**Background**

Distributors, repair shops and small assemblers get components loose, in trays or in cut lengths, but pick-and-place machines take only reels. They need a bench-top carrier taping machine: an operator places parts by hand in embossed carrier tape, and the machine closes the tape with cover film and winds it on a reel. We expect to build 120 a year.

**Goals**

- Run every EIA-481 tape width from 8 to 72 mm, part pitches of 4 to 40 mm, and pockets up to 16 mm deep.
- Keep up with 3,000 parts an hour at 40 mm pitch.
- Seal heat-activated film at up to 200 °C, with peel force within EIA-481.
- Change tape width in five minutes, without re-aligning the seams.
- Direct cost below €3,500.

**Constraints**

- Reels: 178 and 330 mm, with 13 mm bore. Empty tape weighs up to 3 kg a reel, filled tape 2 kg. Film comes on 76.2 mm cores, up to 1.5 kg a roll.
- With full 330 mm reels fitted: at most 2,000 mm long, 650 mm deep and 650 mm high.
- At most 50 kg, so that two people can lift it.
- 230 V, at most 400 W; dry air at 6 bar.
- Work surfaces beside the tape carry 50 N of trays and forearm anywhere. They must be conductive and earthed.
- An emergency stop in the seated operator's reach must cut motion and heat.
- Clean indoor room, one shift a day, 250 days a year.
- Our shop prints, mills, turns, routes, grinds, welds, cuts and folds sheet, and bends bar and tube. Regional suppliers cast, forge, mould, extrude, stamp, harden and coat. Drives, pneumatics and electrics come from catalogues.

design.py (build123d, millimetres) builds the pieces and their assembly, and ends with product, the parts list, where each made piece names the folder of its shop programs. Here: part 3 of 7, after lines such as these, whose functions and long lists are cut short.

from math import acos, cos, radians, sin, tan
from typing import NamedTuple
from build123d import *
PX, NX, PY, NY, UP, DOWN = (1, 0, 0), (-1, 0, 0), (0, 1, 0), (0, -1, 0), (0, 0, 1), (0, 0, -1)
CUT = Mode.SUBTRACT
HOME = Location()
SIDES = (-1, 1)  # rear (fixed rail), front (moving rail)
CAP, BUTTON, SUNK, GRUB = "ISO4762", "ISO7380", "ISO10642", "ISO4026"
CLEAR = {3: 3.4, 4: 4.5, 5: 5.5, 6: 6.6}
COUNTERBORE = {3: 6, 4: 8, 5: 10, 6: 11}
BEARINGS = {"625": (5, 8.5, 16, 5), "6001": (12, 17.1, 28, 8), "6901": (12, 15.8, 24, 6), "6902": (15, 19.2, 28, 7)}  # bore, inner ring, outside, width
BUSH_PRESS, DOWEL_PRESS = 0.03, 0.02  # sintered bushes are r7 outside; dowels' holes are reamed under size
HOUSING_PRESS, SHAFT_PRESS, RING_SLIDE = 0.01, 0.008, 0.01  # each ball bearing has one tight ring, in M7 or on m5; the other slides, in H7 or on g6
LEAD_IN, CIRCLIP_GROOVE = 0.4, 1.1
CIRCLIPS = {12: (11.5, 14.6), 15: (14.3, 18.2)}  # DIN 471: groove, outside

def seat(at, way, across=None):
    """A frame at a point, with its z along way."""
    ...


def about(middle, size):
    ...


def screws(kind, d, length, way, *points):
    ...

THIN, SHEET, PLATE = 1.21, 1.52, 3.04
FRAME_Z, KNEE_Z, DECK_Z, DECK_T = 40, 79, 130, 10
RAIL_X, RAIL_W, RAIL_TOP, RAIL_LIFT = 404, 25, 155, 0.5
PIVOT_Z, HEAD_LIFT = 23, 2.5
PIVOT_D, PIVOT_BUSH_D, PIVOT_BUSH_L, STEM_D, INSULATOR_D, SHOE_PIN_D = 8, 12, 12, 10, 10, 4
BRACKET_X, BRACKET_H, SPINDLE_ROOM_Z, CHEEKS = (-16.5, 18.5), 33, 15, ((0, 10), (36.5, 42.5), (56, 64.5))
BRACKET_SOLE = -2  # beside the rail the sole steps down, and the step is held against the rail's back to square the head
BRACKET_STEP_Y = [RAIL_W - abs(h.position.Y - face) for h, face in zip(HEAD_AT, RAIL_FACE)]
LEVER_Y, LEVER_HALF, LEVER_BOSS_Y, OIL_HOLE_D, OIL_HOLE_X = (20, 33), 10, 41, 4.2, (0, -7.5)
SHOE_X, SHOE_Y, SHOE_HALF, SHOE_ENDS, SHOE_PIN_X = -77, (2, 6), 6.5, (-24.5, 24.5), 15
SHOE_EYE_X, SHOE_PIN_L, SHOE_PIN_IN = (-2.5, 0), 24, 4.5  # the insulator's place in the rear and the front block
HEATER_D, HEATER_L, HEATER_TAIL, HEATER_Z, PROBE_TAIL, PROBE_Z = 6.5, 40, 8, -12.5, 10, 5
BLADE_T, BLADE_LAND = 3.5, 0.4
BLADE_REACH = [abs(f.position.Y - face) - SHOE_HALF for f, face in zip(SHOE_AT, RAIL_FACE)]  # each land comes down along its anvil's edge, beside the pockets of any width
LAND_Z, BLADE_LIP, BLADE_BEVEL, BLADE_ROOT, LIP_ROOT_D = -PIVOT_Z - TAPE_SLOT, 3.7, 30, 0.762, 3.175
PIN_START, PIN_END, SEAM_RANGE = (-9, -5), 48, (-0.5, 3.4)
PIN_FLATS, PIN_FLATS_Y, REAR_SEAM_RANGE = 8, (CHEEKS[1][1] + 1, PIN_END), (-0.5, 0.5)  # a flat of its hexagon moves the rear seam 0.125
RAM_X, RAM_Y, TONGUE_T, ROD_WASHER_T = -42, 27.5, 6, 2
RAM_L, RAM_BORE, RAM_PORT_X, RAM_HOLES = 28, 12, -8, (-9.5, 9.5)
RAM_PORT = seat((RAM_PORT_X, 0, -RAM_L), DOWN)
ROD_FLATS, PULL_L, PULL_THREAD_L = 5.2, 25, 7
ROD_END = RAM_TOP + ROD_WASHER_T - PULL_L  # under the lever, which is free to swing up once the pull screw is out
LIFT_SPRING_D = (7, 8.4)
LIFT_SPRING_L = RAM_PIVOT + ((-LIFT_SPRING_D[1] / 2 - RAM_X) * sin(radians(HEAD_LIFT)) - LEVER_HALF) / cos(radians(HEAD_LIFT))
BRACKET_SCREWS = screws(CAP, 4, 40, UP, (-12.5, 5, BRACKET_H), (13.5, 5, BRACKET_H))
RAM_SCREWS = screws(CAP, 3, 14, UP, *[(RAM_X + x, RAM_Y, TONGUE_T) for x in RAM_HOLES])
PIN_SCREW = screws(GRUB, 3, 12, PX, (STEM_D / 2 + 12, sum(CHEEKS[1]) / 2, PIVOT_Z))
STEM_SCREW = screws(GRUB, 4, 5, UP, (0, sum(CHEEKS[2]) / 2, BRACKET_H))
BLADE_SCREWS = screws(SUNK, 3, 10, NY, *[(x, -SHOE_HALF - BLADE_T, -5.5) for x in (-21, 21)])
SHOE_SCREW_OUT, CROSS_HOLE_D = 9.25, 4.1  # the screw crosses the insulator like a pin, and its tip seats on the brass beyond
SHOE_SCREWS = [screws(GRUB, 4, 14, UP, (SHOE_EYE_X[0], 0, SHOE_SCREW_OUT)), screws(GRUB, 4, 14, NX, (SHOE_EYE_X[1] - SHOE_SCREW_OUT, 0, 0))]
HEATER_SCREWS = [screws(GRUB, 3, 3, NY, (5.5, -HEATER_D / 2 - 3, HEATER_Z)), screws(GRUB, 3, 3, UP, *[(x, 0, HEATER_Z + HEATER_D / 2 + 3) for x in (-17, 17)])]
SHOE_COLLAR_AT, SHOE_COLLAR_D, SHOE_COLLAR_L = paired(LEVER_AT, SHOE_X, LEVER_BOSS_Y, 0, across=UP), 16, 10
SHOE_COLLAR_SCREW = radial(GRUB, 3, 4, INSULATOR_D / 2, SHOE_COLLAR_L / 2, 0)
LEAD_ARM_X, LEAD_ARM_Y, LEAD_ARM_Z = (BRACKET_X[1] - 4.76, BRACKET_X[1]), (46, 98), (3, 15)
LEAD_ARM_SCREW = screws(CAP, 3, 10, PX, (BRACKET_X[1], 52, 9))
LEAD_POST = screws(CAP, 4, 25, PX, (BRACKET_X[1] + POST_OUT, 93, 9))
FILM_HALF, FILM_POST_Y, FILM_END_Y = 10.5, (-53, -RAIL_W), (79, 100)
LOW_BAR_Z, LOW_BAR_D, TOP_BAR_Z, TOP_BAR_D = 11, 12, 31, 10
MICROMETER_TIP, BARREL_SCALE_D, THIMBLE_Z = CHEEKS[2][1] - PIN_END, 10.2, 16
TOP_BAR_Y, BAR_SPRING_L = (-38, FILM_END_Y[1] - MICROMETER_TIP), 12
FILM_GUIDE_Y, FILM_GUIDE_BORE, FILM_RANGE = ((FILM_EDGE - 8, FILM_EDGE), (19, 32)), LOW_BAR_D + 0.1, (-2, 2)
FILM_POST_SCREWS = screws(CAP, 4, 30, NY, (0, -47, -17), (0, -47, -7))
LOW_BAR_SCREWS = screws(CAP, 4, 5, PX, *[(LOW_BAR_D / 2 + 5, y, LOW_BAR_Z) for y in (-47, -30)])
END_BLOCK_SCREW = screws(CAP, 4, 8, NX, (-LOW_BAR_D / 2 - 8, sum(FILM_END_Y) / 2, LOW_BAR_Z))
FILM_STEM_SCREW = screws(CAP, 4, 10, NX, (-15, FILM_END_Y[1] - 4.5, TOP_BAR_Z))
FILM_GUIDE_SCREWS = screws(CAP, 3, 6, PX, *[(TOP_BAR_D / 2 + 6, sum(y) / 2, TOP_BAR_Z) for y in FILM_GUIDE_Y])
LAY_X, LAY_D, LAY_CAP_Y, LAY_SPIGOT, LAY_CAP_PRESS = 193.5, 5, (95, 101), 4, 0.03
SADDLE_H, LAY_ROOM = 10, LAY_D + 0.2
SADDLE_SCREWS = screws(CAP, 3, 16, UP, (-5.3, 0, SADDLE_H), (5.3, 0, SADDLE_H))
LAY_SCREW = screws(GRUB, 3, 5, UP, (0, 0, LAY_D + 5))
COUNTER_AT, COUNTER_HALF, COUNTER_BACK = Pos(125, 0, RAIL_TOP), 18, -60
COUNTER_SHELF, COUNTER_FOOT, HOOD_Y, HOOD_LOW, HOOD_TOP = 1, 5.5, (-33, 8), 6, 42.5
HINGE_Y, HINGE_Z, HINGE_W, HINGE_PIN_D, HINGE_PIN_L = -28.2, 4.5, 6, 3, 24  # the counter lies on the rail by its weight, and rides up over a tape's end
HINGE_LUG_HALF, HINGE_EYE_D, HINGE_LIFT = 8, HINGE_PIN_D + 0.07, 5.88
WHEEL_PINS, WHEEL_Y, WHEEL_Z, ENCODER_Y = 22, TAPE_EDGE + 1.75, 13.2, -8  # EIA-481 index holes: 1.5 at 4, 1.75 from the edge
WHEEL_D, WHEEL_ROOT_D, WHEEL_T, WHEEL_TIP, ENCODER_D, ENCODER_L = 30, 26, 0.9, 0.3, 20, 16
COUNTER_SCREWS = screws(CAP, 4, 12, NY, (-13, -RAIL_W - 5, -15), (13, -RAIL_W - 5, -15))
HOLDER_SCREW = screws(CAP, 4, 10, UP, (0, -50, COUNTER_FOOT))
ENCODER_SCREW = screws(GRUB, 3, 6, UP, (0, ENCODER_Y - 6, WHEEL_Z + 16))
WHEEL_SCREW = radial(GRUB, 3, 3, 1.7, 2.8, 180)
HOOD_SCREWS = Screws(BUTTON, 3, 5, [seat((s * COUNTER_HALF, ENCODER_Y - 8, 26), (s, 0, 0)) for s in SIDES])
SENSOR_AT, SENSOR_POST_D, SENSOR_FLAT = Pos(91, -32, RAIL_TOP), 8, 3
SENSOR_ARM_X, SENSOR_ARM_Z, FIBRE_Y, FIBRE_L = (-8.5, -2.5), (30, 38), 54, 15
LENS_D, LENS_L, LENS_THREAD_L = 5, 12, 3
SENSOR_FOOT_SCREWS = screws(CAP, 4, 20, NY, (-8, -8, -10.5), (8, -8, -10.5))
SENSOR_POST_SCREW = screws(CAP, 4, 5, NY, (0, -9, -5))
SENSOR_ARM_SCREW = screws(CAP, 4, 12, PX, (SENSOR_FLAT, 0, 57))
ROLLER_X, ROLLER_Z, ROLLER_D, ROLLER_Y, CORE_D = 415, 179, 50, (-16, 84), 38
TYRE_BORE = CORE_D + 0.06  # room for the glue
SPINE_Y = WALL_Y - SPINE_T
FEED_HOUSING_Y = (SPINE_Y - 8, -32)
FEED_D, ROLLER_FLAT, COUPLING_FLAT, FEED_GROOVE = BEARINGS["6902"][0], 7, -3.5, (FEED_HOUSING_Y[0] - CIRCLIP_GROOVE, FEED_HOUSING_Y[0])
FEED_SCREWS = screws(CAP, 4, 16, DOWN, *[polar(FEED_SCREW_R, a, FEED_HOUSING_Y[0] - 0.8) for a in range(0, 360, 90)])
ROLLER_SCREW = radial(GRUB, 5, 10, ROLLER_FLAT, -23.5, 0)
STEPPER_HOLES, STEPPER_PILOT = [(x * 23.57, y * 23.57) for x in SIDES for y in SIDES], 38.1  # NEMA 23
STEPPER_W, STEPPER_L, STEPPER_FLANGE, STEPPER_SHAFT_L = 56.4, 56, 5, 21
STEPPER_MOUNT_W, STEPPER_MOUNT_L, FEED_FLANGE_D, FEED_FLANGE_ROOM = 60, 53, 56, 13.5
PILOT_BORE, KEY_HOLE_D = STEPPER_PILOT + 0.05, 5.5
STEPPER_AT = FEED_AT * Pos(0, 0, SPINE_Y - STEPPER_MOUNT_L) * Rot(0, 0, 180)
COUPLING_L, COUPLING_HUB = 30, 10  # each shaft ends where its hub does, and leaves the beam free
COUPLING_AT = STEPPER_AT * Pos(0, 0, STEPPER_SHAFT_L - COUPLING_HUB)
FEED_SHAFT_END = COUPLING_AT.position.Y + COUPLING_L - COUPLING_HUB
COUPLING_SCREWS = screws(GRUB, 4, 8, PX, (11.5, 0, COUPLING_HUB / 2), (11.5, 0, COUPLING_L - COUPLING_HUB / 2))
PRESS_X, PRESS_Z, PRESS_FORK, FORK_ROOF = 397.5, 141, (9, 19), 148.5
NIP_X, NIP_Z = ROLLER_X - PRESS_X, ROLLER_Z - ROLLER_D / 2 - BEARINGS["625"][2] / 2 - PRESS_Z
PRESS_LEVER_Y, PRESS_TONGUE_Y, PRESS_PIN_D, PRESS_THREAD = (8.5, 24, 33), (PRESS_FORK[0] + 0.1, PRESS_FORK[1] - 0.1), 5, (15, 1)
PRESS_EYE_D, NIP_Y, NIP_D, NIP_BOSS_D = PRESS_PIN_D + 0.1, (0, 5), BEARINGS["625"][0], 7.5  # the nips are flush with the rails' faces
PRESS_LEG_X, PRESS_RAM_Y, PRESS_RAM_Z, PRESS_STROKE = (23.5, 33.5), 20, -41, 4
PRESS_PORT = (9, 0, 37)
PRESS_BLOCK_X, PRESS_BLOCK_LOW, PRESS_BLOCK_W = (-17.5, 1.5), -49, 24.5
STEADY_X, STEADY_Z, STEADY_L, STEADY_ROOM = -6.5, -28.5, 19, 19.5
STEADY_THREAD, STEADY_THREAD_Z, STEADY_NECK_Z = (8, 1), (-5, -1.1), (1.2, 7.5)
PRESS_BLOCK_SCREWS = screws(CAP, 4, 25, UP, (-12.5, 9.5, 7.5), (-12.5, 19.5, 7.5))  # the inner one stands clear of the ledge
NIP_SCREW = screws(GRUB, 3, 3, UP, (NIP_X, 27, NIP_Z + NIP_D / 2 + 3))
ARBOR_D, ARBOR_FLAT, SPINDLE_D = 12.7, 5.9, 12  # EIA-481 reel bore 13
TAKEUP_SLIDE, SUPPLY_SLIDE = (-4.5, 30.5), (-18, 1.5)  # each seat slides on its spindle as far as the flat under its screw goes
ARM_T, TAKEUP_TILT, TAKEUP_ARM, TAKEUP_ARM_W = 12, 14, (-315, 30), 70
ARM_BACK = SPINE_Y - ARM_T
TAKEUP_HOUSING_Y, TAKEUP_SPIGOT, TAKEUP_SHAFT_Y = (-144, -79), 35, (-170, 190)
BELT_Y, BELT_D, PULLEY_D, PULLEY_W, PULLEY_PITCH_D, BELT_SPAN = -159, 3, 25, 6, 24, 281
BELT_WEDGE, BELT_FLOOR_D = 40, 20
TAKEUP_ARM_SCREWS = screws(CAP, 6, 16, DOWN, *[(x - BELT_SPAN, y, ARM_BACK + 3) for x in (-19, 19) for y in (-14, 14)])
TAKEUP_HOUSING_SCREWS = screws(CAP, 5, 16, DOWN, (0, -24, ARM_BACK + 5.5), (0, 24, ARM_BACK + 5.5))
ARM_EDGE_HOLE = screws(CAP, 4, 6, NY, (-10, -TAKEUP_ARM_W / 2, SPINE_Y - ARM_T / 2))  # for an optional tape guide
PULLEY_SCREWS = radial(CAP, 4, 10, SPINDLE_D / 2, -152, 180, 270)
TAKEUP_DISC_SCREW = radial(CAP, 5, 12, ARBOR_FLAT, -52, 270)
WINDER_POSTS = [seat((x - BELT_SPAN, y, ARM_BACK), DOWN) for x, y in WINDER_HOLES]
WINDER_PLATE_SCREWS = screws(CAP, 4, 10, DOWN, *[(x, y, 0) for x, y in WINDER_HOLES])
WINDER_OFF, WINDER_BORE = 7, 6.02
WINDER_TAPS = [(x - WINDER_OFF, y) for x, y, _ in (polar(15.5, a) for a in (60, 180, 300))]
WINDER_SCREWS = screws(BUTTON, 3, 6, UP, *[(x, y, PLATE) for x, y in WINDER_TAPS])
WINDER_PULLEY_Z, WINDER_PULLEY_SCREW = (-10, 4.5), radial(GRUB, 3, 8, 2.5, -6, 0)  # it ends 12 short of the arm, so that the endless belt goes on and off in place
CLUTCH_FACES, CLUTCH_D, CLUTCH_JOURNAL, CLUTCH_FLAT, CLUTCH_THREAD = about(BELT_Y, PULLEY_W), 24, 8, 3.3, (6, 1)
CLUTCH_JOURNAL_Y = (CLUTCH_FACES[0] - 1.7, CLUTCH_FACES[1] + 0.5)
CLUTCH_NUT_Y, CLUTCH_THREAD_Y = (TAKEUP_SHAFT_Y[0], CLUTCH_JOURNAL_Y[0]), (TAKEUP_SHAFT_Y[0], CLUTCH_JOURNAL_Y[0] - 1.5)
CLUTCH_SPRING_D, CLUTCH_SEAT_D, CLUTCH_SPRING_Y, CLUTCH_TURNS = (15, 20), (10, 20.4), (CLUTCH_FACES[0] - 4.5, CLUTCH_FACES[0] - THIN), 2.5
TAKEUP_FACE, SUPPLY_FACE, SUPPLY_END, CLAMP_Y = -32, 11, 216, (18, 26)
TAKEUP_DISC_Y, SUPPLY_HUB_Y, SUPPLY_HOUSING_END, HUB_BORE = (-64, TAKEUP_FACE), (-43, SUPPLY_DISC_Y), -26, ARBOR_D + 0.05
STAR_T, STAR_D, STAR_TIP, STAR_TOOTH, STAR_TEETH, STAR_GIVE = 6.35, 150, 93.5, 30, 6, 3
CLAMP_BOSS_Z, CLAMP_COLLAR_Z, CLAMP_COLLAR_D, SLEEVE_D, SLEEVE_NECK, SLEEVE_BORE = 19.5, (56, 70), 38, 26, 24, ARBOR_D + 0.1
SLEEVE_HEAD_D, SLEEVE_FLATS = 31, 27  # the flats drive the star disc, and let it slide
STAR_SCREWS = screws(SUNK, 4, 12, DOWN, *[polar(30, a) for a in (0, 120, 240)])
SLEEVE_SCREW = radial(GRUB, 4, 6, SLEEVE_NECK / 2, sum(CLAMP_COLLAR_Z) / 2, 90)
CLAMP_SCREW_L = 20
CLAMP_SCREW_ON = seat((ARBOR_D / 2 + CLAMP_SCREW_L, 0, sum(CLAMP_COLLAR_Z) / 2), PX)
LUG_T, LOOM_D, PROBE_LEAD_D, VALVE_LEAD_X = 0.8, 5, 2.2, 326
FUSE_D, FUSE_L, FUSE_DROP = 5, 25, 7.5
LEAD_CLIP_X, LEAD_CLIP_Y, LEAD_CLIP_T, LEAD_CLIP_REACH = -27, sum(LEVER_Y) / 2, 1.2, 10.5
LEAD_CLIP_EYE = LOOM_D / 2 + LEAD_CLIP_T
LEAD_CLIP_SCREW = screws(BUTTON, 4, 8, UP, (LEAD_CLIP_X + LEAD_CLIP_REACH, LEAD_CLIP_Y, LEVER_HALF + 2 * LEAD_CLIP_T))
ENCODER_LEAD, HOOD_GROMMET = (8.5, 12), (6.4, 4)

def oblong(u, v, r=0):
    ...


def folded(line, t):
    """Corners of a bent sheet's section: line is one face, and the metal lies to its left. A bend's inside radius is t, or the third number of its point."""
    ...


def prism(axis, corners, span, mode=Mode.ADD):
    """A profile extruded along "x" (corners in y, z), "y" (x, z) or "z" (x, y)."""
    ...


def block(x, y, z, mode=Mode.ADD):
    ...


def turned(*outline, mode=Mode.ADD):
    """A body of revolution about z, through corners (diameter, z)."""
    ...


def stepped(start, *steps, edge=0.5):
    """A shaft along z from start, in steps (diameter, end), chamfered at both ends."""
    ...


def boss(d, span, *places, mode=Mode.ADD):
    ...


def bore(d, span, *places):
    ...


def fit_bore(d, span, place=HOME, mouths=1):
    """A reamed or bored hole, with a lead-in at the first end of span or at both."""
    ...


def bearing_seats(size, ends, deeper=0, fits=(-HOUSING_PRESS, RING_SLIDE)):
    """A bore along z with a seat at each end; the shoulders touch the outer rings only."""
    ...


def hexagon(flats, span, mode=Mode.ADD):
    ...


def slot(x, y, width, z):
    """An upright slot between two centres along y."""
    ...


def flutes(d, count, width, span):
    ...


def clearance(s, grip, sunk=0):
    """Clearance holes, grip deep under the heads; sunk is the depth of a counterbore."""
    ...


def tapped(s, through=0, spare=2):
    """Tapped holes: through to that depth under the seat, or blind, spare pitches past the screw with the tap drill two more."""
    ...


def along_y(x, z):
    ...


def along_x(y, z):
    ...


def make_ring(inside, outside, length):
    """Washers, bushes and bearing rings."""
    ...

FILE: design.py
# ---------------------------------------------------------------- sealing heads
def head_bracket(side):
    pivot = along_y(0, PIVOT_Z)
    with BuildPart() as part:
        block(BRACKET_X, (0, CHEEKS[2][1]), (BRACKET_SOLE, BRACKET_H))
        block(BRACKET_X, (0, BRACKET_STEP_Y[SIDES.index(side)]), (BRACKET_SOLE, 0), CUT)
        block(BRACKET_X, (CHEEKS[0][1], CHEEKS[1][0]), (TONGUE_T, BRACKET_H), CUT)
        prism("z", oblong((BRACKET_X[0] - 5, 9), (CHEEKS[1][1], CHEEKS[2][0]), 3.5), (SPINDLE_ROOM_Z, BRACKET_H), CUT)
        y0, y1 = about(RAM_Y, 13)
        prism("z", [(BRACKET_X[0], y0 - 4), (BRACKET_X[0], y0, 3.5), (RAM_X - 13, y0), (RAM_X - 13, y1), (BRACKET_X[0], y1, 3.5), (BRACKET_X[0], y1 + 4), (0, y1 + 4), (0, y0 - 4)],
              (BRACKET_SOLE, TONGUE_T))  # the cylinder hangs from this tongue
        prism("x", oblong((LEAD_ARM_Y[0] - 4, LEAD_ARM_Y[1]), (LEAD_ARM_Z[0] - 0.1, LEAD_ARM_Z[1] + 0.1), 3.5), LEAD_ARM_X, CUT)
        bore(PIVOT_D, CHEEKS[0], pivot)
        fit_bore(STEM_D, (CHEEKS[2][1], CHEEKS[1][0]), pivot)
        bore(9, (BRACKET_SOLE, TONGUE_T), Pos(RAM_X, RAM_Y))
        clearance(BRACKET_SCREWS, BRACKET_H)
        clearance(RAM_SCREWS, TONGUE_T - BRACKET_SOLE)
        tapped(PIN_SCREW, through=14)
        tapped(STEM_SCREW, through=7)
        tapped(LEAD_ARM_SCREW)
        if side < 0:
            mirror(about=Plane.XZ, mode=Mode.REPLACE)
    return part.part


def make_rear_head_bracket():
    return head_bracket(-1)


def make_front_head_bracket():
    return head_bracket(1)


def head_lever(side):
    (y0, y1), z = LEVER_Y, about(0, 2 * LEVER_HALF)
    x0, x1 = about(SHOE_X, 17)
    with BuildPart() as part:
        prism("z", [(x0, y0), (BRACKET_X[1], y0), (BRACKET_X[1], y1), (x1, y1, 5), (x1, LEVER_BOSS_Y), (x0, LEVER_BOSS_Y)], z)
        fit_bore(PIVOT_BUSH_D, (y1, y0), along_y(0, 0))
        bore(OIL_HOLE_D, (0, LEVER_HALF), Pos(OIL_HOLE_X[SIDES.index(side)], (y0 + y1) / 2))  # oil soaks from here into the sintered bush
        bore(INSULATOR_D, (y0, LEVER_BOSS_Y), along_y(SHOE_X, 0))
        bore(SHOE_PIN_D - DOWEL_PRESS, (y0, LEVER_BOSS_Y), along_y(SHOE_X + SHOE_PIN_X, 0))
        slot(RAM_X, [RAM_Y - s for s in SEAM_RANGE], 5.5, z)
        tapped(LEAD_CLIP_SCREW)
        if side < 0:
            mirror(about=Plane.XZ, mode=Mode.REPLACE)
    return part.part


def make_rear_head_lever():
    return head_lever(-1)


def make_front_head_lever():
    return head_lever(1)


def head_pin(k):
    with BuildPart() as part:
        stepped(PIN_START[k], (PIVOT_D - 0.03, LEVER_Y[1]), (STEM_D - 0.03, PIN_END))
    return part.part


def make_head_pin():
    return head_pin(1)


def make_rear_head_pin():
    """It is the rear seam's adjusting screw: the lever is sprung against its shoulder, and the pin screw locks it."""
    blank = head_pin(0)
    with BuildPart() as part:
        add(blank)
        with BuildSketch(Plane.XY.offset(PIN_FLATS_Y[0])):
            Circle(STEM_D)
            RegularPolygon(PIN_FLATS / 2, 6, major_radius=False, mode=CUT)
        extrude(amount=PIN_FLATS_Y[1] - PIN_FLATS_Y[0], mode=CUT)
    return part.part


def insulator(k):
    """Its collar fills the gap between heater block and lever."""
    face = SHOE_Y[k] + SHOE_HALF
    with BuildPart() as part:
        stepped(face - 2 * SHOE_HALF + 0.3, (INSULATOR_D - 0.05, face), (SHOE_COLLAR_D, LEVER_Y[0]), (INSULATOR_D - 0.05, LEVER_BOSS_Y + SHOE_COLLAR_L + 1))
        bore(CROSS_HOLE_D, about(0, SHOE_COLLAR_D), along_x(0, SHOE_Y[k]))
    return part.part


def make_rear_insulator():
    return insulator(0)


def make_front_insulator():
    return insulator(1)


def make_shoe_collar():
    with BuildPart() as part:
        stepped(0, (SHOE_COLLAR_D, SHOE_COLLAR_L))
        fit_bore(INSULATOR_D, (0, SHOE_COLLAR_L), mouths=2)
        tapped(SHOE_COLLAR_SCREW, through=6)
    return part.part


def heater_block(k):
    y, eye = about(0, 2 * SHOE_HALF), SHOE_EYE_X[k]
    with BuildPart() as part:
        block(SHOE_ENDS, y, (-18, LEVER_HALF))
        fit_bore(INSULATOR_D, y, along_y(eye, 0), mouths=2)
        bore(SHOE_PIN_D + 0.5, y, along_y(eye + SHOE_PIN_X, 0))  # the play on the pin lets the blade level itself
        bore(HEATER_D, SHOE_ENDS, along_x(0, HEATER_Z))
        tapped(BLADE_SCREWS, through=20)
        tapped(screws(CAP, 4, 9, PX, (SHOE_ENDS[1], 0, PROBE_Z)))  # for the thermocouple
        for s, depth in ((SHOE_SCREWS[k], SHOE_SCREW_OUT), (HEATER_SCREWS[k], 5)):
            tapped(s, through=depth)
            bore(CLEAR[s.d], (2, SHOE_ENDS[1]), *s.seats)  # way for the key
    return part.part


def make_rear_heater_block():
    return heater_block(0)


def make_front_heater_block():
    return heater_block(1)


def blade(k):
    """A plate on the heater block, with a toe that reaches in to the seam."""
    reach, heel = BLADE_REACH[k], LAND_Z + BLADE_LIP
    section = [(0, LEVER_HALF), (BLADE_T, LEVER_HALF), (BLADE_T, LAND_Z + 7, BLADE_ROOT), (reach, LAND_Z + 7), (reach, LAND_Z), (reach - BLADE_LAND, LAND_Z),
               (reach - BLADE_LAND - BLADE_LIP * tan(radians(BLADE_BEVEL)), heel, LIP_ROOT_D / 2), (0, heel)]
    with BuildPart() as part:
        prism("x", [(-SHOE_HALF - w, *rest) for w, *rest in section], (SHOE_ENDS[0] - 2.5, SHOE_ENDS[1] + 2.5))
        clearance(BLADE_SCREWS, BLADE_T)
        if k == 0:
            mirror(about=Plane.XZ, mode=Mode.REPLACE)
    return part.part


def make_rear_blade():
    return blade(0)


def make_front_blade():
    return blade(1)


def make_heater():
    with BuildPart() as part:
        stepped(-HEATER_L, (HEATER_D - 0.02, 0), (5, HEATER_TAIL), edge=0.3)
    return part.part


def make_thermocouple():
    with BuildPart() as part:
        stepped(-5, (4, 0), (3.5, PROBE_TAIL), edge=0.3)
        hexagon(6, (0, 3.5))
    return part.part


def make_thermal_fuse():
    """In an insulating sleeve; both leads leave at z = 0."""
    with BuildPart() as part:
        stepped(-FUSE_L, (FUSE_D, 0))
    return part.part


def make_fuse_clip():
    """Presses the fuse, which lies along y, on the heater block."""
    r = FUSE_D / 2
    with BuildPart() as part:
        prism("y", folded([(-r, 1.5), (-r, FUSE_D, r), (r, FUSE_D, r), (r, 0), (FUSE_DROP + 3.5, 0)], LUG_T), about(0, 7))
        bore(CLEAR[3], (0, LUG_T), Pos(FUSE_DROP, 0))
    return part.part


def make_lead_clip():
    """P-clip, drawn shut; the loom runs along y."""
    eye = along_y(0, LEAD_CLIP_EYE)
    with BuildPart() as part:
        prism("z", [(0, -5), (LEAD_CLIP_REACH + 5, -5, 4), (LEAD_CLIP_REACH + 5, 5, 4), (0, 5)], (0, 2 * LEAD_CLIP_T))
        boss(2 * LEAD_CLIP_EYE, about(0, 10), eye)
        bore(LOOM_D, about(0, 10), eye)
        bore(CLEAR[4], (0, 2 * LEAD_CLIP_T), Pos(LEAD_CLIP_REACH, 0))
    return part.part


def make_seal_cylinder():
    """Block cylinder, bore 12, stroke 4; air pulls the rod in."""
    with BuildPart() as part:
        prism("z", oblong(about(0, 25), about(0, 16), 1), (-RAM_L, 0))
        bore(RAM_BORE, (-21, -13))
        hexagon(ROD_FLATS + 0.06, (-13, 0), CUT)
        bore(3, (-7, 0), *[Pos(x, 0) for x in RAM_HOLES])
        bore(5, (-4, 0), RAM_PORT)
        bore(1.6, (-RAM_L, -10.5), Pos(RAM_PORT_X, 0))  # up beside the bore, across, and down to the piston's top
        bore(2, (RAM_PORT_X - 1.2, -3.6), along_x(0, -10.5))
        bore(1.6, (-13, -10.5), Pos(-4.8, 0))
        bore(1.6, (-RAM_L, -21), Pos(3.8, 0))  # vents the room under the piston
    return part.part


def make_seal_rod():
    """Hexagonal, so that it does not turn with the pull screw."""
    with BuildPart() as part:
        stepped(-17, (RAM_BORE - 0.06, -13), edge=0.3)
        hexagon(ROD_FLATS, (-13, ROD_END))
        bore(3, (ROD_END - PULL_THREAD_L - 1, ROD_END))
    return part.part


def make_pull_screw():
    """Shoulder screw 4 x 25, M3."""
    with BuildPart() as part:
        stepped(-PULL_THREAD_L, (3, 0), (4, PULL_L), (7, PULL_L + 3), edge=0.3)
        hexagon(2, (PULL_L + 1.2, PULL_L + 3), CUT)
    return part.part


def make_rod_washer():
    """Its rim rocks on the lever as the rod pulls it down."""
    return make_ring(4.2, 9, ROD_WASHER_T)


def make_lift_spring():
    return make_ring(*LIFT_SPRING_D, LIFT_SPRING_L)

def make_seam_spring():
    return make_ring(9.4, 11, LEVER_Y[0] - CHEEKS[0][1] + 1)


def make_lead_arm():
    """Keeps the heater's leads away from the hot shoe."""
    with BuildPart() as part:
        prism("z", oblong(LEAD_ARM_Y, about(0, LEAD_ARM_Z[1] - LEAD_ARM_Z[0]), 1), (LEAD_ARM_X[0] - LEAD_ARM_X[1], 0))
        bore(CLEAR[3], (-5, 0), Pos(LEAD_ARM_SCREW.seats[0].position.Y, 0))
        bore(4, (-5, 0), Pos(LEAD_POST.seats[0].position.Y, 0))
    return part.part


def make_micrometer_sleeve():
    with BuildPart() as part:
        stepped(-8.5, (STEM_D, 0), (12, 4), (BARREL_SCALE_D, 30), edge=0.3)
        bore(5.05, (-8.5, 15))
        bore(5, (15, 30))
        with Locations(Pos(0, -BARREL_SCALE_D / 2, THIMBLE_Z)):  # index line and millimetre ticks
            Box(0.2, 0.3, 8, mode=CUT)
            with Locations(*[(0.75, 0, z) for z in range(-3, 4)]):
                Box(1.5, 0.8, 0.2, mode=CUT)
    return part.part


def make_micrometer_spindle():
    with BuildPart() as part:
        turned((0, -MICROMETER_TIP), (5, -MICROMETER_TIP), (5, 33), (BARREL_SCALE_D + 0.2, 33), (BARREL_SCALE_D + 0.2, THIMBLE_Z), (11.5, THIMBLE_Z), (11.5, 21), (12.5, 21), (12.5, 41), (11, 41), (11, 43.5), (0, 43.5))
        flutes(11.5, 25, 0.25, (THIMBLE_Z, THIMBLE_Z + 2.5))  # ticks of 0.02
        turned(*oblong((11.7, 13), (26.5, 27.5)), mode=CUT)
        flutes(12.5, 40, 0.4, (28, 40))  # knurl
    return part.part


# ---------------------------------------------------------------- film guide, counter, sensor
def make_film_post():
    with BuildPart() as part:
        block(about(0, 2 * FILM_HALF), FILM_POST_Y, (-24, 41))
        chamfer(part.edges().filter_by(Axis.Y).group_by(Axis.Z)[-1], 1.5)
        fit_bore(LOW_BAR_D, FILM_POST_Y[::-1], along_y(0, LOW_BAR_Z))
        fit_bore(TOP_BAR_D, (FILM_POST_Y[1], TOP_BAR_Y[0] - BAR_SPRING_L), along_y(0, TOP_BAR_Z))
        bore(3, FILM_POST_Y, along_y(0, TOP_BAR_Z))
        clearance(FILM_POST_SCREWS, 22, 6)
        tapped(LOW_BAR_SCREWS, through=7)
    return part.part


def make_film_end_block():
    with BuildPart() as part:
        block((-FILM_HALF - 3, FILM_HALF), FILM_END_Y, (2.5, 40))
        chamfer(part.edges().filter_by(Axis.Y).group_by(Axis.Z)[-1], 2.5)
        fit_bore(LOW_BAR_D, FILM_END_Y, along_y(0, LOW_BAR_Z))
        fit_bore(TOP_BAR_D, FILM_END_Y, along_y(0, TOP_BAR_Z), mouths=2)
        tapped(END_BLOCK_SCREW, through=10)
        tapped(FILM_STEM_SCREW, through=12)
    return part.part


def make_low_film_bar():
    with BuildPart() as part:
        stepped(0, (LOW_BAR_D - 0.03, FILM_END_Y[1] - FILM_POST_Y[0]))
    return part.part


def make_top_film_bar():
    with BuildPart() as part:
        stepped(0, (TOP_BAR_D - 0.04, TOP_BAR_Y[1] - TOP_BAR_Y[0]))
    return part.part


def make_bar_spring():
    return make_ring(6.8, 8, BAR_SPRING_L)


def film_guide(k):
    """Clamped to the top bar; it slides on the low one."""
    with BuildPart() as part:
        block(about(0, 2 * FILM_HALF), FILM_GUIDE_Y[k], (2.5, 40))
        chamfer(part.edges().filter_by(Axis.Y), 1.5)
        fit_bore(FILM_GUIDE_BORE, FILM_GUIDE_Y[k], along_y(0, LOW_BAR_Z))
        fit_bore(TOP_BAR_D, FILM_GUIDE_Y[k], along_y(0, TOP_BAR_Z))
        tapped(FILM_GUIDE_SCREWS, through=8)
    return part.part


def make_rear_film_guide():
    return film_guide(0)


def make_front_film_guide():
    return film_guide(1)


def make_lay_rod():
    with BuildPart() as part:
        stepped(-52, (LAY_D, LAY_CAP_Y[0]), (LAY_SPIGOT + LAY_CAP_PRESS, LAY_CAP_Y[1]), edge=0.4)
    return part.part


def make_lay_rod_cap():
    with BuildPart() as part:
        stepped(LAY_CAP_Y[0], (9, LAY_CAP_Y[1]))
        bore(LAY_SPIGOT, LAY_CAP_Y)
    return part.part


def make_rod_saddle():
    with BuildPart() as part:
        block(about(0, 16.6), about(0, 10), (0, SADDLE_H))
        block(about(0, LAY_ROOM), about(0, 10), (0, LAY_ROOM), CUT)
        clearance(SADDLE_SCREWS, SADDLE_H)
        tapped(LAY_SCREW, through=6)
    return part.part


def make_counter_bracket():
    with BuildPart() as part:
        prism("x", [(-RAIL_W, -22), (-RAIL_W, COUNTER_SHELF), (COUNTER_BACK, COUNTER_SHELF), (COUNTER_BACK, COUNTER_SHELF - 5), (-RAIL_W - 5, COUNTER_SHELF - 5), (-RAIL_W - 5, -22)], about(0, 2 * COUNTER_HALF))
        for p in (s.position for s in COUNTER_SCREWS.seats):  # slots set the pins' depth
            prism("y", oblong(about(p.X, CLEAR[4]), about(p.Z, CLEAR[4] + 4), CLEAR[4] / 2), (p.Y, -RAIL_W), CUT)
        tapped(HOLDER_SCREW, through=12)
    return part.part


def make_counter_foot():
    """Its neck passes under the hood and carries the hinge's lug."""
    z, (y0, y1), w, neck = (COUNTER_SHELF, COUNTER_FOOT), about(HINGE_Y, HINGE_W), HINGE_LUG_HALF, HOOD_Y[0] - 0.5
    half = [(COUNTER_HALF, COUNTER_BACK), (COUNTER_HALF, neck), (w, neck, 1.7), (w, y1)]
    with BuildPart() as part:
        prism("z", half + [(-x, *rest) for x, *rest in half[::-1]], z)
        block((-w, w), (y0, y1), about(HINGE_Z, HINGE_W))
        bore(HINGE_PIN_D - DOWEL_PRESS, (-w, w), along_x(HINGE_Y, HINGE_Z))
        slot(0, (-55, -41), CLEAR[4], z)
        bore(4, z, Pos(12, -40))  # tooling hole
    return part.part


def make_counter_holder():
    inside, back = about(0, 2 * (COUNTER_HALF - THIN)), ENCODER_Y - ENCODER_L
    with BuildPart() as part:
        block(inside, (back, ENCODER_Y), (0, 31))
        for s in SIDES:  # ears
            block((s * (HINGE_LUG_HALF + 0.05), s * HINGE_PIN_L / 2), (HINGE_Y - HINGE_W / 2, back), about(HINGE_Z, HINGE_W))
        bore(HINGE_EYE_D, about(0, HINGE_PIN_L), along_x(HINGE_Y, HINGE_Z))
        fit_bore(ENCODER_D, (ENCODER_Y, back), along_y(0, WHEEL_Z))
        tapped(ENCODER_SCREW, through=8)
        tapped(HOOD_SCREWS)
    return part.part


def make_counter_hood():
    (y0, y1), w, gap = HOOD_Y, COUNTER_HALF, 2 * THIN + 0.3
    with BuildPart() as part:
        prism("y", folded([(w, HOOD_LOW), (w, HOOD_TOP), (-w, HOOD_TOP), (-w, HOOD_LOW)], THIN), (y0 + gap, y1 - gap))
        prism("x", folded([(y1, HOOD_LOW), (y1, HOOD_TOP), (y0, HOOD_TOP), (y0, HOOD_LOW)], THIN), (gap - w, w - gap))
        clearance(HOOD_SCREWS, THIN)
        bore(HOOD_GROMMET[0], (y0, y0 + THIN), along_y(*ENCODER_LEAD))
    return part.part


def make_encoder():
    with BuildPart() as part:
        stepped(-ENCODER_L, (ENCODER_D - 0.04, 0))
        bore(4.04, (-8, 0))
        bore(6, (-8, -5.9))
    return part.part


def make_encoder_shaft():
    with BuildPart() as part:
        stepped(-7.95, (5.9, -5.95), (4, 7), edge=0.3)
        block((-3, -1.7), (-3, 3), (0.5, 7), CUT)
    return part.part


def make_pinwheel_blank(tip=WHEEL_TIP):
    """Hub and disc; the rim tapers on both sides."""
    (z0, z1), (tip0, tip1), rim = about(WHEEL_Y - ENCODER_Y, WHEEL_T), about(WHEEL_Y - ENCODER_Y, tip), WHEEL_D + 0.02
    with BuildPart() as part:
        turned((4, 0.3), (10, 0.3), (10, z0), (WHEEL_ROOT_D, z0), (rim, tip0), (rim, tip1), (WHEEL_ROOT_D, z1), (4, z1))
    return part.part


def make_pinwheel(tip=WHEEL_TIP):
    """22 pins at 4 mm on a pitch circle of 28; each tapers both ways, and is 1.2 across its corners at the tape."""
    blank, pin = make_pinwheel_blank(tip), [(12.9, -0.9, 0.9), (WHEEL_D / 2, -WHEEL_TIP / 2), (WHEEL_D / 2, WHEEL_TIP / 2), (12.9, 0.9, 0.9)]
    with BuildPart() as part:
        add(blank)
        prism("z", [(*tuple(Vector(c[:2]).rotate(Axis.Z, 360 * k / WHEEL_PINS))[:2], *c[2:]) for k in range(WHEEL_PINS) for c in pin], (0, 10), Mode.INTERSECT)
        tapped(WHEEL_SCREW, through=4)
    return part.part


def make_sensor_foot():
    with BuildPart() as part:
        block(about(0, 26), (-8, -RAIL_W - SENSOR_AT.position.Y), (-15.5, 0))
        fit_bore(SENSOR_POST_D, (0, -15.5))
        clearance(SENSOR_FOOT_SCREWS, 15)
        tapped(SENSOR_POST_SCREW, through=7)
    return part.part


def make_sensor_post():
    with BuildPart() as part:
        stepped(-15, (SENSOR_POST_D - 0.06, 65))
        block((-5, SENSOR_ARM_X[1]), (-5, 5), (51, 62), CUT)
        block((SENSOR_FLAT, 5), (-5, 5), (51, 62), CUT)
        clearance(SENSOR_ARM_SCREW, 8)
    return part.part


def make_sensor_arm():
    low, high = SENSOR_ARM_Z
    with BuildPart() as part:
        prism("x", [(-8, 51.1), (8, 51.1, 3.5), (8, low), (FIBRE_Y + 4, low), (FIBRE_Y + 4, high), (17, high, 3.5), (17, 61.9), (-8, 61.9)], SENSOR_ARM_X)
        slot(sum(SENSOR_ARM_X) / 2, (30, FIBRE_Y), 3.2, SENSOR_ARM_Z)
        tapped(SENSOR_ARM_SCREW, through=13)
    return part.part


def make_fibre_head():
    with BuildPart() as part:
        stepped(-FIBRE_L, (3, 0), (2.4, 8), edge=0.2)
        hexagon(5.5, (0, 2))
    return part.part


def make_fibre_lens():
    """Gathers the light into a spot that is smaller than the smallest pocket."""
    with BuildPart() as part:
        stepped(LENS_THREAD_L - LENS_L, (LENS_D, LENS_THREAD_L), edge=0.3)
        bore(3, (0, LENS_THREAD_L))
    return part.part


# ---------------------------------------------------------------- feed and press levers
def press_lever(side):
    (leg0, leg1), (inner, knuckle, outer) = PRESS_LEG_X, PRESS_LEVER_Y
    eye, head, foot = 6, 11.5, PRESS_RAM_Z - 12
    with BuildPart() as part:
        prism("y", [(head, head), (head, eye, 5), (-eye, eye, eye), (-eye, -eye, eye), (leg0, -eye, 5), (leg0, foot), (leg1, foot), (leg1, head)], (inner, outer))
        block((-eye, head), (knuckle, outer), (-eye, head), CUT)
        for y in ((inner, PRESS_TONGUE_Y[0]), (PRESS_TONGUE_Y[1], knuckle)):
            block((-eye, 7.5), y, (-eye, head), CUT)
        boss(NIP_BOSS_D, (NIP_Y[1], inner), along_y(NIP_X, NIP_Z))  # stops the inner ring only
        bore(PRESS_EYE_D, PRESS_FORK, along_y(0, 0))
        bore(NIP_D, (NIP_Y[1], outer), along_y(NIP_X, NIP_Z))
        bore(PRESS_THREAD[0], PRESS_LEG_X, along_x(PRESS_RAM_Y, PRESS_RAM_Z))
        tapped(NIP_SCREW, through=5)
        if side < 0:
            mirror(about=Plane.XZ, mode=Mode.REPLACE)
    return part.part


def make_rear_press_lever():
    return press_lever(-1)


def make_front_press_lever():
    return press_lever(1)


def make_nip_axle():
    """The bearing is pressed on flush with its end, so that nothing stands in the pockets' way."""
    with BuildPart() as part:
        stepped(NIP_Y[0], (NIP_D + SHAFT_PRESS, NIP_Y[1] - 0.2), (NIP_D - 0.03, PRESS_LEVER_Y[2] - 1), edge=0.3)
    return part.part


def make_press_cylinder():
    """Pin cylinder, bore 10, stroke 5, body M15 x 1; the rod leaves toward -z."""
    with BuildPart() as part:
        stepped(0, (15, 24), (19, 42))
        hexagon(20, (27, 32.5))
        block((PRESS_PORT[0], 12), (-6, 6), (32.5, 42), CUT)
        bore(5.06, (0, 15))
        bore(10, (15, 24))
        bore(5, (-4, 0), seat(PRESS_PORT, PX))
        bore(2, (-PRESS_PORT[0], 0), seat(PRESS_PORT, PX))
        bore(3, (24, PRESS_PORT[2] + 1.5))
        bore(1.2, (0, 15), Pos(4.2, 0))  # vents the spring's room
    return part.part


def make_press_rod():
    tip = PRESS_BLOCK_X[1] - PRESS_LEG_X[0]
    with BuildPart() as part:
        turned((0, tip), (8, tip, 3.9), (8, tip + 6), (5, tip + 6), (5, 16), (9.94, 16), (9.94, 24 - PRESS_STROKE), (0, 24 - PRESS_STROKE))
    return part.part


def make_rear_press_block():
    """Its tongue takes the steady pin, which ties the rails' ends together."""
    with BuildPart() as part:
        block(PRESS_BLOCK_X, (-PRESS_BLOCK_W, 0), (PRESS_BLOCK_LOW, DECK_Z - PRESS_Z))
        block(PRESS_BLOCK_X, (0, STEADY_L), about(STEADY_Z, 12))
        bore(6.5, (-PRESS_BLOCK_W, STEADY_L), along_y(STEADY_X, STEADY_Z))
        tapped(PRESS_BLOCK_SCREWS.pair([HOME, HOME]).side(0))
    return part.part


def make_front_press_block():
    with BuildPart() as part:
        block(PRESS_BLOCK_X, (0, PRESS_BLOCK_W), (PRESS_BLOCK_LOW, DECK_Z + RAIL_LIFT - PRESS_Z))
        block(PRESS_BLOCK_X, (0, STEADY_ROOM), about(STEADY_Z, 13), CUT)
        bore(STEADY_THREAD[0], (STEADY_ROOM, PRESS_BLOCK_W), along_y(STEADY_X, STEADY_Z))
        tapped(PRESS_BLOCK_SCREWS)
    return part.part


def make_steady_pin():
    with BuildPart() as part:
        stepped(-59, (6, STEADY_THREAD_Z[0]), (STEADY_THREAD[0], STEADY_THREAD_Z[1]), (6.5, 0), (10, STEADY_NECK_Z[0]), (7, STEADY_NECK_Z[1]), (10, 12), (19, 19), edge=0.8)
    return part.part


def make_feed_housing():
    y0, y1 = FEED_HOUSING_Y
    with BuildPart() as part:
        stepped(y0, (FEED_FLANGE_D - 0.03, SPINE_Y), (CORE_D - 0.03, y1))
        bearing_seats("6902", FEED_HOUSING_Y)
        clearance(FEED_SCREWS, 9)
    return part.part


def make_feed_shaft():
    y0, y1 = FEED_HOUSING_Y
    with BuildPart() as part:
        stepped(FEED_SHAFT_END, (8, y0 - 3), (FEED_D - RING_SLIDE, FEED_GROOVE[0]), (CIRCLIPS[FEED_D][0], y0), (FEED_D - RING_SLIDE, y1 - BEARINGS["6902"][3]), (FEED_D + SHAFT_PRESS, y1),
                (18, y1 + 1), (FEED_D - 0.03, ROLLER_Y[1]))
        block((ROLLER_FLAT, 9), (-6, 6), about(ROLLER_SCREW.seats[0].position.Z, 10), CUT)
        block((-5, COUPLING_FLAT), (-4, 4), (FEED_SHAFT_END, y0 - 5), CUT)
    return part.part


def make_roller_core():
    with BuildPart() as part:
        stepped(FEED_HOUSING_Y[1] + 1, (CORE_D, ROLLER_Y[1]))
        fit_bore(FEED_D, (FEED_HOUSING_Y[1] + 1, ROLLER_Y[1]), mouths=2)
        tapped(ROLLER_SCREW, through=11)
    return part.part


def make_roller_tyre():
    with BuildPart() as part:
        stepped(ROLLER_Y[0], (ROLLER_D, ROLLER_Y[1]))
        bore(TYRE_BORE, ROLLER_Y)
    return part.part


def make_coupling():
    """Beam coupling, 8 to 8."""
    beam = (COUPLING_HUB, COUPLING_L - COUPLING_HUB)
    with BuildPart() as part:
        stepped(0, (25, beam[0]), (23, beam[1]), (25, COUPLING_L))
        bore(8, (0, COUPLING_L))
        bore(9, beam)
        tapped(COUPLING_SCREWS, through=9)
    return part.part


def make_stepper_mount():
    """One end sits on the feed housing's flange and the other takes the motor's pilot, which puts both shafts in line."""
    z, side = (0, STEPPER_MOUNT_L), about(0, STEPPER_MOUNT_W)
    with BuildPart() as part:
        prism("z", oblong(side, side, 4), z)
        fit_bore(PILOT_BORE, z)
        fit_bore(FEED_FLANGE_D, (z[1], z[1] - FEED_FLANGE_ROOM))
        bore(5, z, *[Pos(*h) for h in STEPPER_HOLES])
        bore(KEY_HOLE_D, (0, side[1]), *[STEPPER_AT.inverse() * s for s in COUPLING_SCREWS.on(COUPLING_AT).seats])
    return part.part


def make_stepper():
    with BuildPart() as part:
        for side, z in ((STEPPER_W, (-12, 0)), (STEPPER_W - 0.8, (-42, -12)), (STEPPER_W, (-STEPPER_L, -42))):  # front cap, laminations, rear cap
            prism("z", oblong(about(0, side), about(0, side), 4), z)
        for x, y in STEPPER_HOLES:
            prism("z", oblong(about(1.2 * x, 20), about(1.2 * y, 20), 4), (-STEPPER_L, -STEPPER_FLANGE), CUT)
        boss(STEPPER_PILOT, (0, 1.6))
        bore(5.1, (-5, 0), *[Pos(*h) for h in STEPPER_HOLES])
        bore(8.06, (-12, 1.6))
        bore(12, (-12, -7.9))
    return part.part


def make_stepper_shaft():
    with BuildPart() as part:
        stepped(-11.95, (11.9, -7.95), (8, STEPPER_SHAFT_L))
        block((3.5, 5), (-4, 4), (6, STEPPER_SHAFT_L), CUT)
    return part.part


# ---------------------------------------------------------------- take-up
def make_takeup_arm():
    with BuildPart() as part:
        block(TAKEUP_ARM, about(0, TAKEUP_ARM_W), (ARM_BACK, SPINE_Y))
        chamfer(part.edges().filter_by(Axis.Z), 5)
        fit_bore(TAKEUP_SPIGOT, (SPINE_Y, ARM_BACK))
        clearance(TAKEUP_HOUSING_SCREWS, ARM_T, 6)
        clearance(TAKEUP_ARM_SCREWS, ARM_T, 4)
        bore(4, (-ARM_T, 0), *WINDER_POSTS)
        tapped(ARM_EDGE_HOLE)
    return part.part


def make_takeup_housing():
    y0, y1 = TAKEUP_HOUSING_Y
    with BuildPart() as part:
        stepped(y0, (TAKEUP_SPIGOT - 0.04, SPINE_Y), (60, y1))
        bearing_seats("6001", TAKEUP_HOUSING_Y)
        tapped(TAKEUP_HOUSING_SCREWS)
    return part.part


def arbor(shoulder, end, screw, slide):
    """The part of a spindle that takes the reel, with a nose, and a flat for the screw of the seat behind the reel."""
    start, y = shoulder + CIRCLIP_GROOVE, screw.seats[0].position.Z
    turned((0, start), (ARBOR_D, start), (ARBOR_D, end - 5), (8, end), (0, end))
    block((ARBOR_FLAT, 8), (-5, 5), [y + way + s * screw.d / 2 for way, s in zip(slide, SIDES)], CUT)


def journal(shoulder):
    """A reel spindle's steps up to its arbor: a sliding fit, the front bearing's tight seat, and the groove of the circlip that backs it."""
    return (SPINDLE_D - RING_SLIDE, shoulder - BEARINGS["6001"][3]), (SPINDLE_D + SHAFT_PRESS, shoulder), (CIRCLIPS[SPINDLE_D][0], shoulder + 2 * CIRCLIP_GROOVE)


def make_takeup_spindle():
    """Its tail has the clutch's journal, with a flat for the washer, and the thread of the nut."""
    d, (shoulder, step) = CLUTCH_THREAD[0], CLUTCH_JOURNAL_Y
    with BuildPart() as part:
        stepped(TAKEUP_SHAFT_Y[0], (d, CLUTCH_THREAD_Y[1]), (d - 1.4, shoulder), (CLUTCH_JOURNAL - 0.1, step), *journal(TAKEUP_HOUSING_Y[1]))
        block((CLUTCH_FLAT, CLUTCH_JOURNAL), about(0, CLUTCH_JOURNAL), (shoulder, CLUTCH_FACES[0] + 0.8), CUT)
        arbor(TAKEUP_HOUSING_Y[1], TAKEUP_SHAFT_Y[1], TAKEUP_DISC_SCREW, TAKEUP_SLIDE)
    return part.part


def make_takeup_disc():
    with BuildPart() as part:
        stepped(TAKEUP_DISC_Y[0], (48, -39), (100, TAKEUP_FACE))
        chamfer(part.edges().group_by(SortBy.LENGTH)[-1].sort_by(Axis.Z)[0], 0.5)
        fit_bore(HUB_BORE, TAKEUP_DISC_Y, mouths=2)
        tapped(TAKEUP_DISC_SCREW, through=13)
        bore(COUNTERBORE[5], (-1, 8), *TAKEUP_DISC_SCREW.seats)  # the head stays clear, so that the tip clamps
    return part.part


def groove_width(d):
    """Of a pulley's V at the diameter d; the belt wedges between its flanks."""
    half = radians(BELT_WEDGE / 2)
    return BELT_D / cos(half) + (d - PULLEY_PITCH_D) * tan(half)


def belt_groove(z):
    mouth = PULLEY_D + 2
    turned(*[(d, z + s * groove_width(d) / 2) for d, s in ((mouth, -1), (BELT_FLOOR_D, -1), (BELT_FLOOR_D, 1), (mouth, 1))], mode=CUT)


def make_takeup_pulley():
    """It slips between the clutch's hub and washer when the tape is taut."""
    with BuildPart() as part:
        stepped(CLUTCH_FACES[0], (PULLEY_D, CLUTCH_FACES[1]), edge=0.3)
        belt_groove(BELT_Y)
        bore(CLUTCH_JOURNAL, CLUTCH_FACES)
    return part.part


def make_clutch_hub():
    """It also holds the spindle against the rear bearing's inner ring."""
    y = (CLUTCH_FACES[1], TAKEUP_HOUSING_Y[0])
    with BuildPart() as part:
        stepped(y[0], (PULLEY_D, y[1] - 1), (16, y[1]), edge=0.3)
        fit_bore(SPINDLE_D + 0.02, y, mouths=2)
        tapped(PULLEY_SCREWS, through=12)
    return part.part


def make_clutch_nut():
    """Knurled, and set by hand with the reel held. Screwed home it gives 0.15 N m, for wide tape; each turn back takes off 0.04, down to 0.05 for narrow tape."""
    with BuildPart() as part:
        stepped(CLUTCH_NUT_Y[0], (PULLEY_D, CLUTCH_NUT_Y[1]))
        turned(*oblong(CLUTCH_SEAT_D, (CLUTCH_SPRING_Y[0], CLUTCH_NUT_Y[1])), mode=CUT)
        bore(CLUTCH_THREAD[0], CLUTCH_NUT_Y)
    return part.part


def make_winder_pulley():
    """The belt rides up its coned nose into the groove."""
    back, nose = WINDER_PULLEY_Z
    with BuildPart() as part:
        turned((0, back), (PULLEY_D - 1, back), (PULLEY_D, back + 0.5), (PULLEY_D, PULLEY_W / 2), (PULLEY_D - 3, nose), (0, nose))
        belt_groove(0)
        bore(WINDER_BORE, WINDER_PULLEY_Z)
        tapped(WINDER_PULLEY_SCREW, through=9)
    return part.part


def make_keyed_washer(inside, flat, outside, thickness):
    with BuildPart() as part:
        with BuildSketch():
            Circle(outside / 2)
            Circle(inside / 2, mode=CUT)
            with Locations((flat, 0)):
                Rectangle(2, inside, align=(Align.MIN, Align.CENTER))
        extrude(amount=thickness)
    return part.part


def make_clutch_washer():
    return make_keyed_washer(CLUTCH_JOURNAL + 0.1, CLUTCH_FLAT + 0.1, CLUTCH_D, THIN)


def make_clutch_spring():
    """A wave spring, squeezed by 3 to 29 N with the nut home."""
    return make_ring(*CLUTCH_SPRING_D, CLUTCH_SPRING_Y[1] - CLUTCH_SPRING_Y[0])


def make_belt():
    # round polyurethane belt, stretched by 8%; wedged in its grooves it passes 0.4 N m, so the clutch slips first
    with BuildPart() as part:
        with BuildLine() as path:
            r = PULLEY_PITCH_D / 2
            Line((-BELT_SPAN, r), (0, r))
            ThreePointArc((0, r), (r, 0), (0, -r))
            Line((0, -r), (-BELT_SPAN, -r))
            ThreePointArc((-BELT_SPAN, -r), (-BELT_SPAN - r, 0), (-BELT_SPAN, r))
        with BuildSketch(Plane((-BELT_SPAN, r, 0), z_dir=PX)):
            Circle(BELT_D / 2)
        sweep(path=path.wire())
    return part.part


def make_winder_plate():
    with BuildPart() as part:
        prism("z", oblong((-29, 17), about(0, 68), 3), (0, PLATE))
        bore(12.5, (0, PLATE))
        clearance(WINDER_PLATE_SCREWS, PLATE)
        clearance(WINDER_SCREWS, PLATE)
    return part.part


def make_winder_motor():
    with BuildPart() as part:
        boss(37, (-26.5, 0), Pos(-WINDER_OFF, 0))
        boss(34.5, (-57.3, -26.5), Pos(-WINDER_OFF, 0))
        for s in SIDES:  # terminals
            block(about(-WINDER_OFF, 2.8), about(s * 12, 0.5), (-63.3, -57.3))
        boss(12, (0, 6))
        bore(6.06, (-6, 6))
        bore(9, (-6, -2.9))
        bore(3, (-3.5, 0), *[Pos(*h) for h in WINDER_TAPS])
    return part.part


def make_winder_shaft():
    with BuildPart() as part:
        stepped(-5.95, (8.9, -2.95), (6, 21), edge=0.3)
        block((2.5, 4), (-3, 3), (9, 21), CUT)
    return part.part


# ---------------------------------------------------------------- reel clamps
def make_star_disc():
    with BuildPart() as part:
        with BuildSketch():
            Circle(STAR_D / 2)
            with PolarLocations(STAR_TIP / 2, STAR_TEETH):
                Rectangle(STAR_TIP, STAR_TOOTH)
        extrude(amount=STAR_T)
        with BuildSketch():
            Circle(SLEEVE_HEAD_D / 2 + 0.5)
            Rectangle(SLEEVE_FLATS + 0.4, STAR_D, mode=Mode.INTERSECT)
        extrude(amount=STAR_T, mode=CUT)
        clearance(STAR_SCREWS, STAR_T)
    return part.part


def make_clamp_boss():
    with BuildPart() as part:
        stepped(STAR_T, (84, CLAMP_BOSS_Z))
        fit_bore(SLEEVE_D, (STAR_T, CLAMP_BOSS_Z), mouths=2)
        tapped(STAR_SCREWS)
    return part.part


def make_clamp_sleeve():
    """Its head keeps disc, boss and spring together when the clamp is off the spindle."""
    end = CLAMP_COLLAR_Z[1] + 1
    with BuildPart() as part:
        stepped(STAR_T - STAR_GIVE, (SLEEVE_HEAD_D, STAR_T), (SLEEVE_D - 0.1, CLAMP_COLLAR_Z[0]), (SLEEVE_NECK - 0.04, end))
        for s in SIDES:
            block((s * SLEEVE_FLATS / 2, s * SLEEVE_HEAD_D), about(0, SLEEVE_HEAD_D), (0, STAR_T), CUT)
        fit_bore(SLEEVE_BORE, (STAR_T - STAR_GIVE, end), mouths=2)
        bore(CLEAR[4], (-CLAMP_SCREW_L - 2, 0), CLAMP_SCREW_ON)
    return part.part


def make_clamp_collar():
    with BuildPart() as part:
        stepped(CLAMP_COLLAR_Z[0], (CLAMP_COLLAR_D, CLAMP_COLLAR_Z[1]), edge=1)
        fit_bore(SLEEVE_NECK, CLAMP_COLLAR_Z, mouths=2)
        bore(4, (-CLAMP_SCREW_L, 0), CLAMP_SCREW_ON)
        tapped(SLEEVE_SCREW, through=8)
    return part.part


def make_clamp_spring():
    return make_ring(28, 33, CLAMP_COLLAR_Z[0] - CLAMP_BOSS_Z)
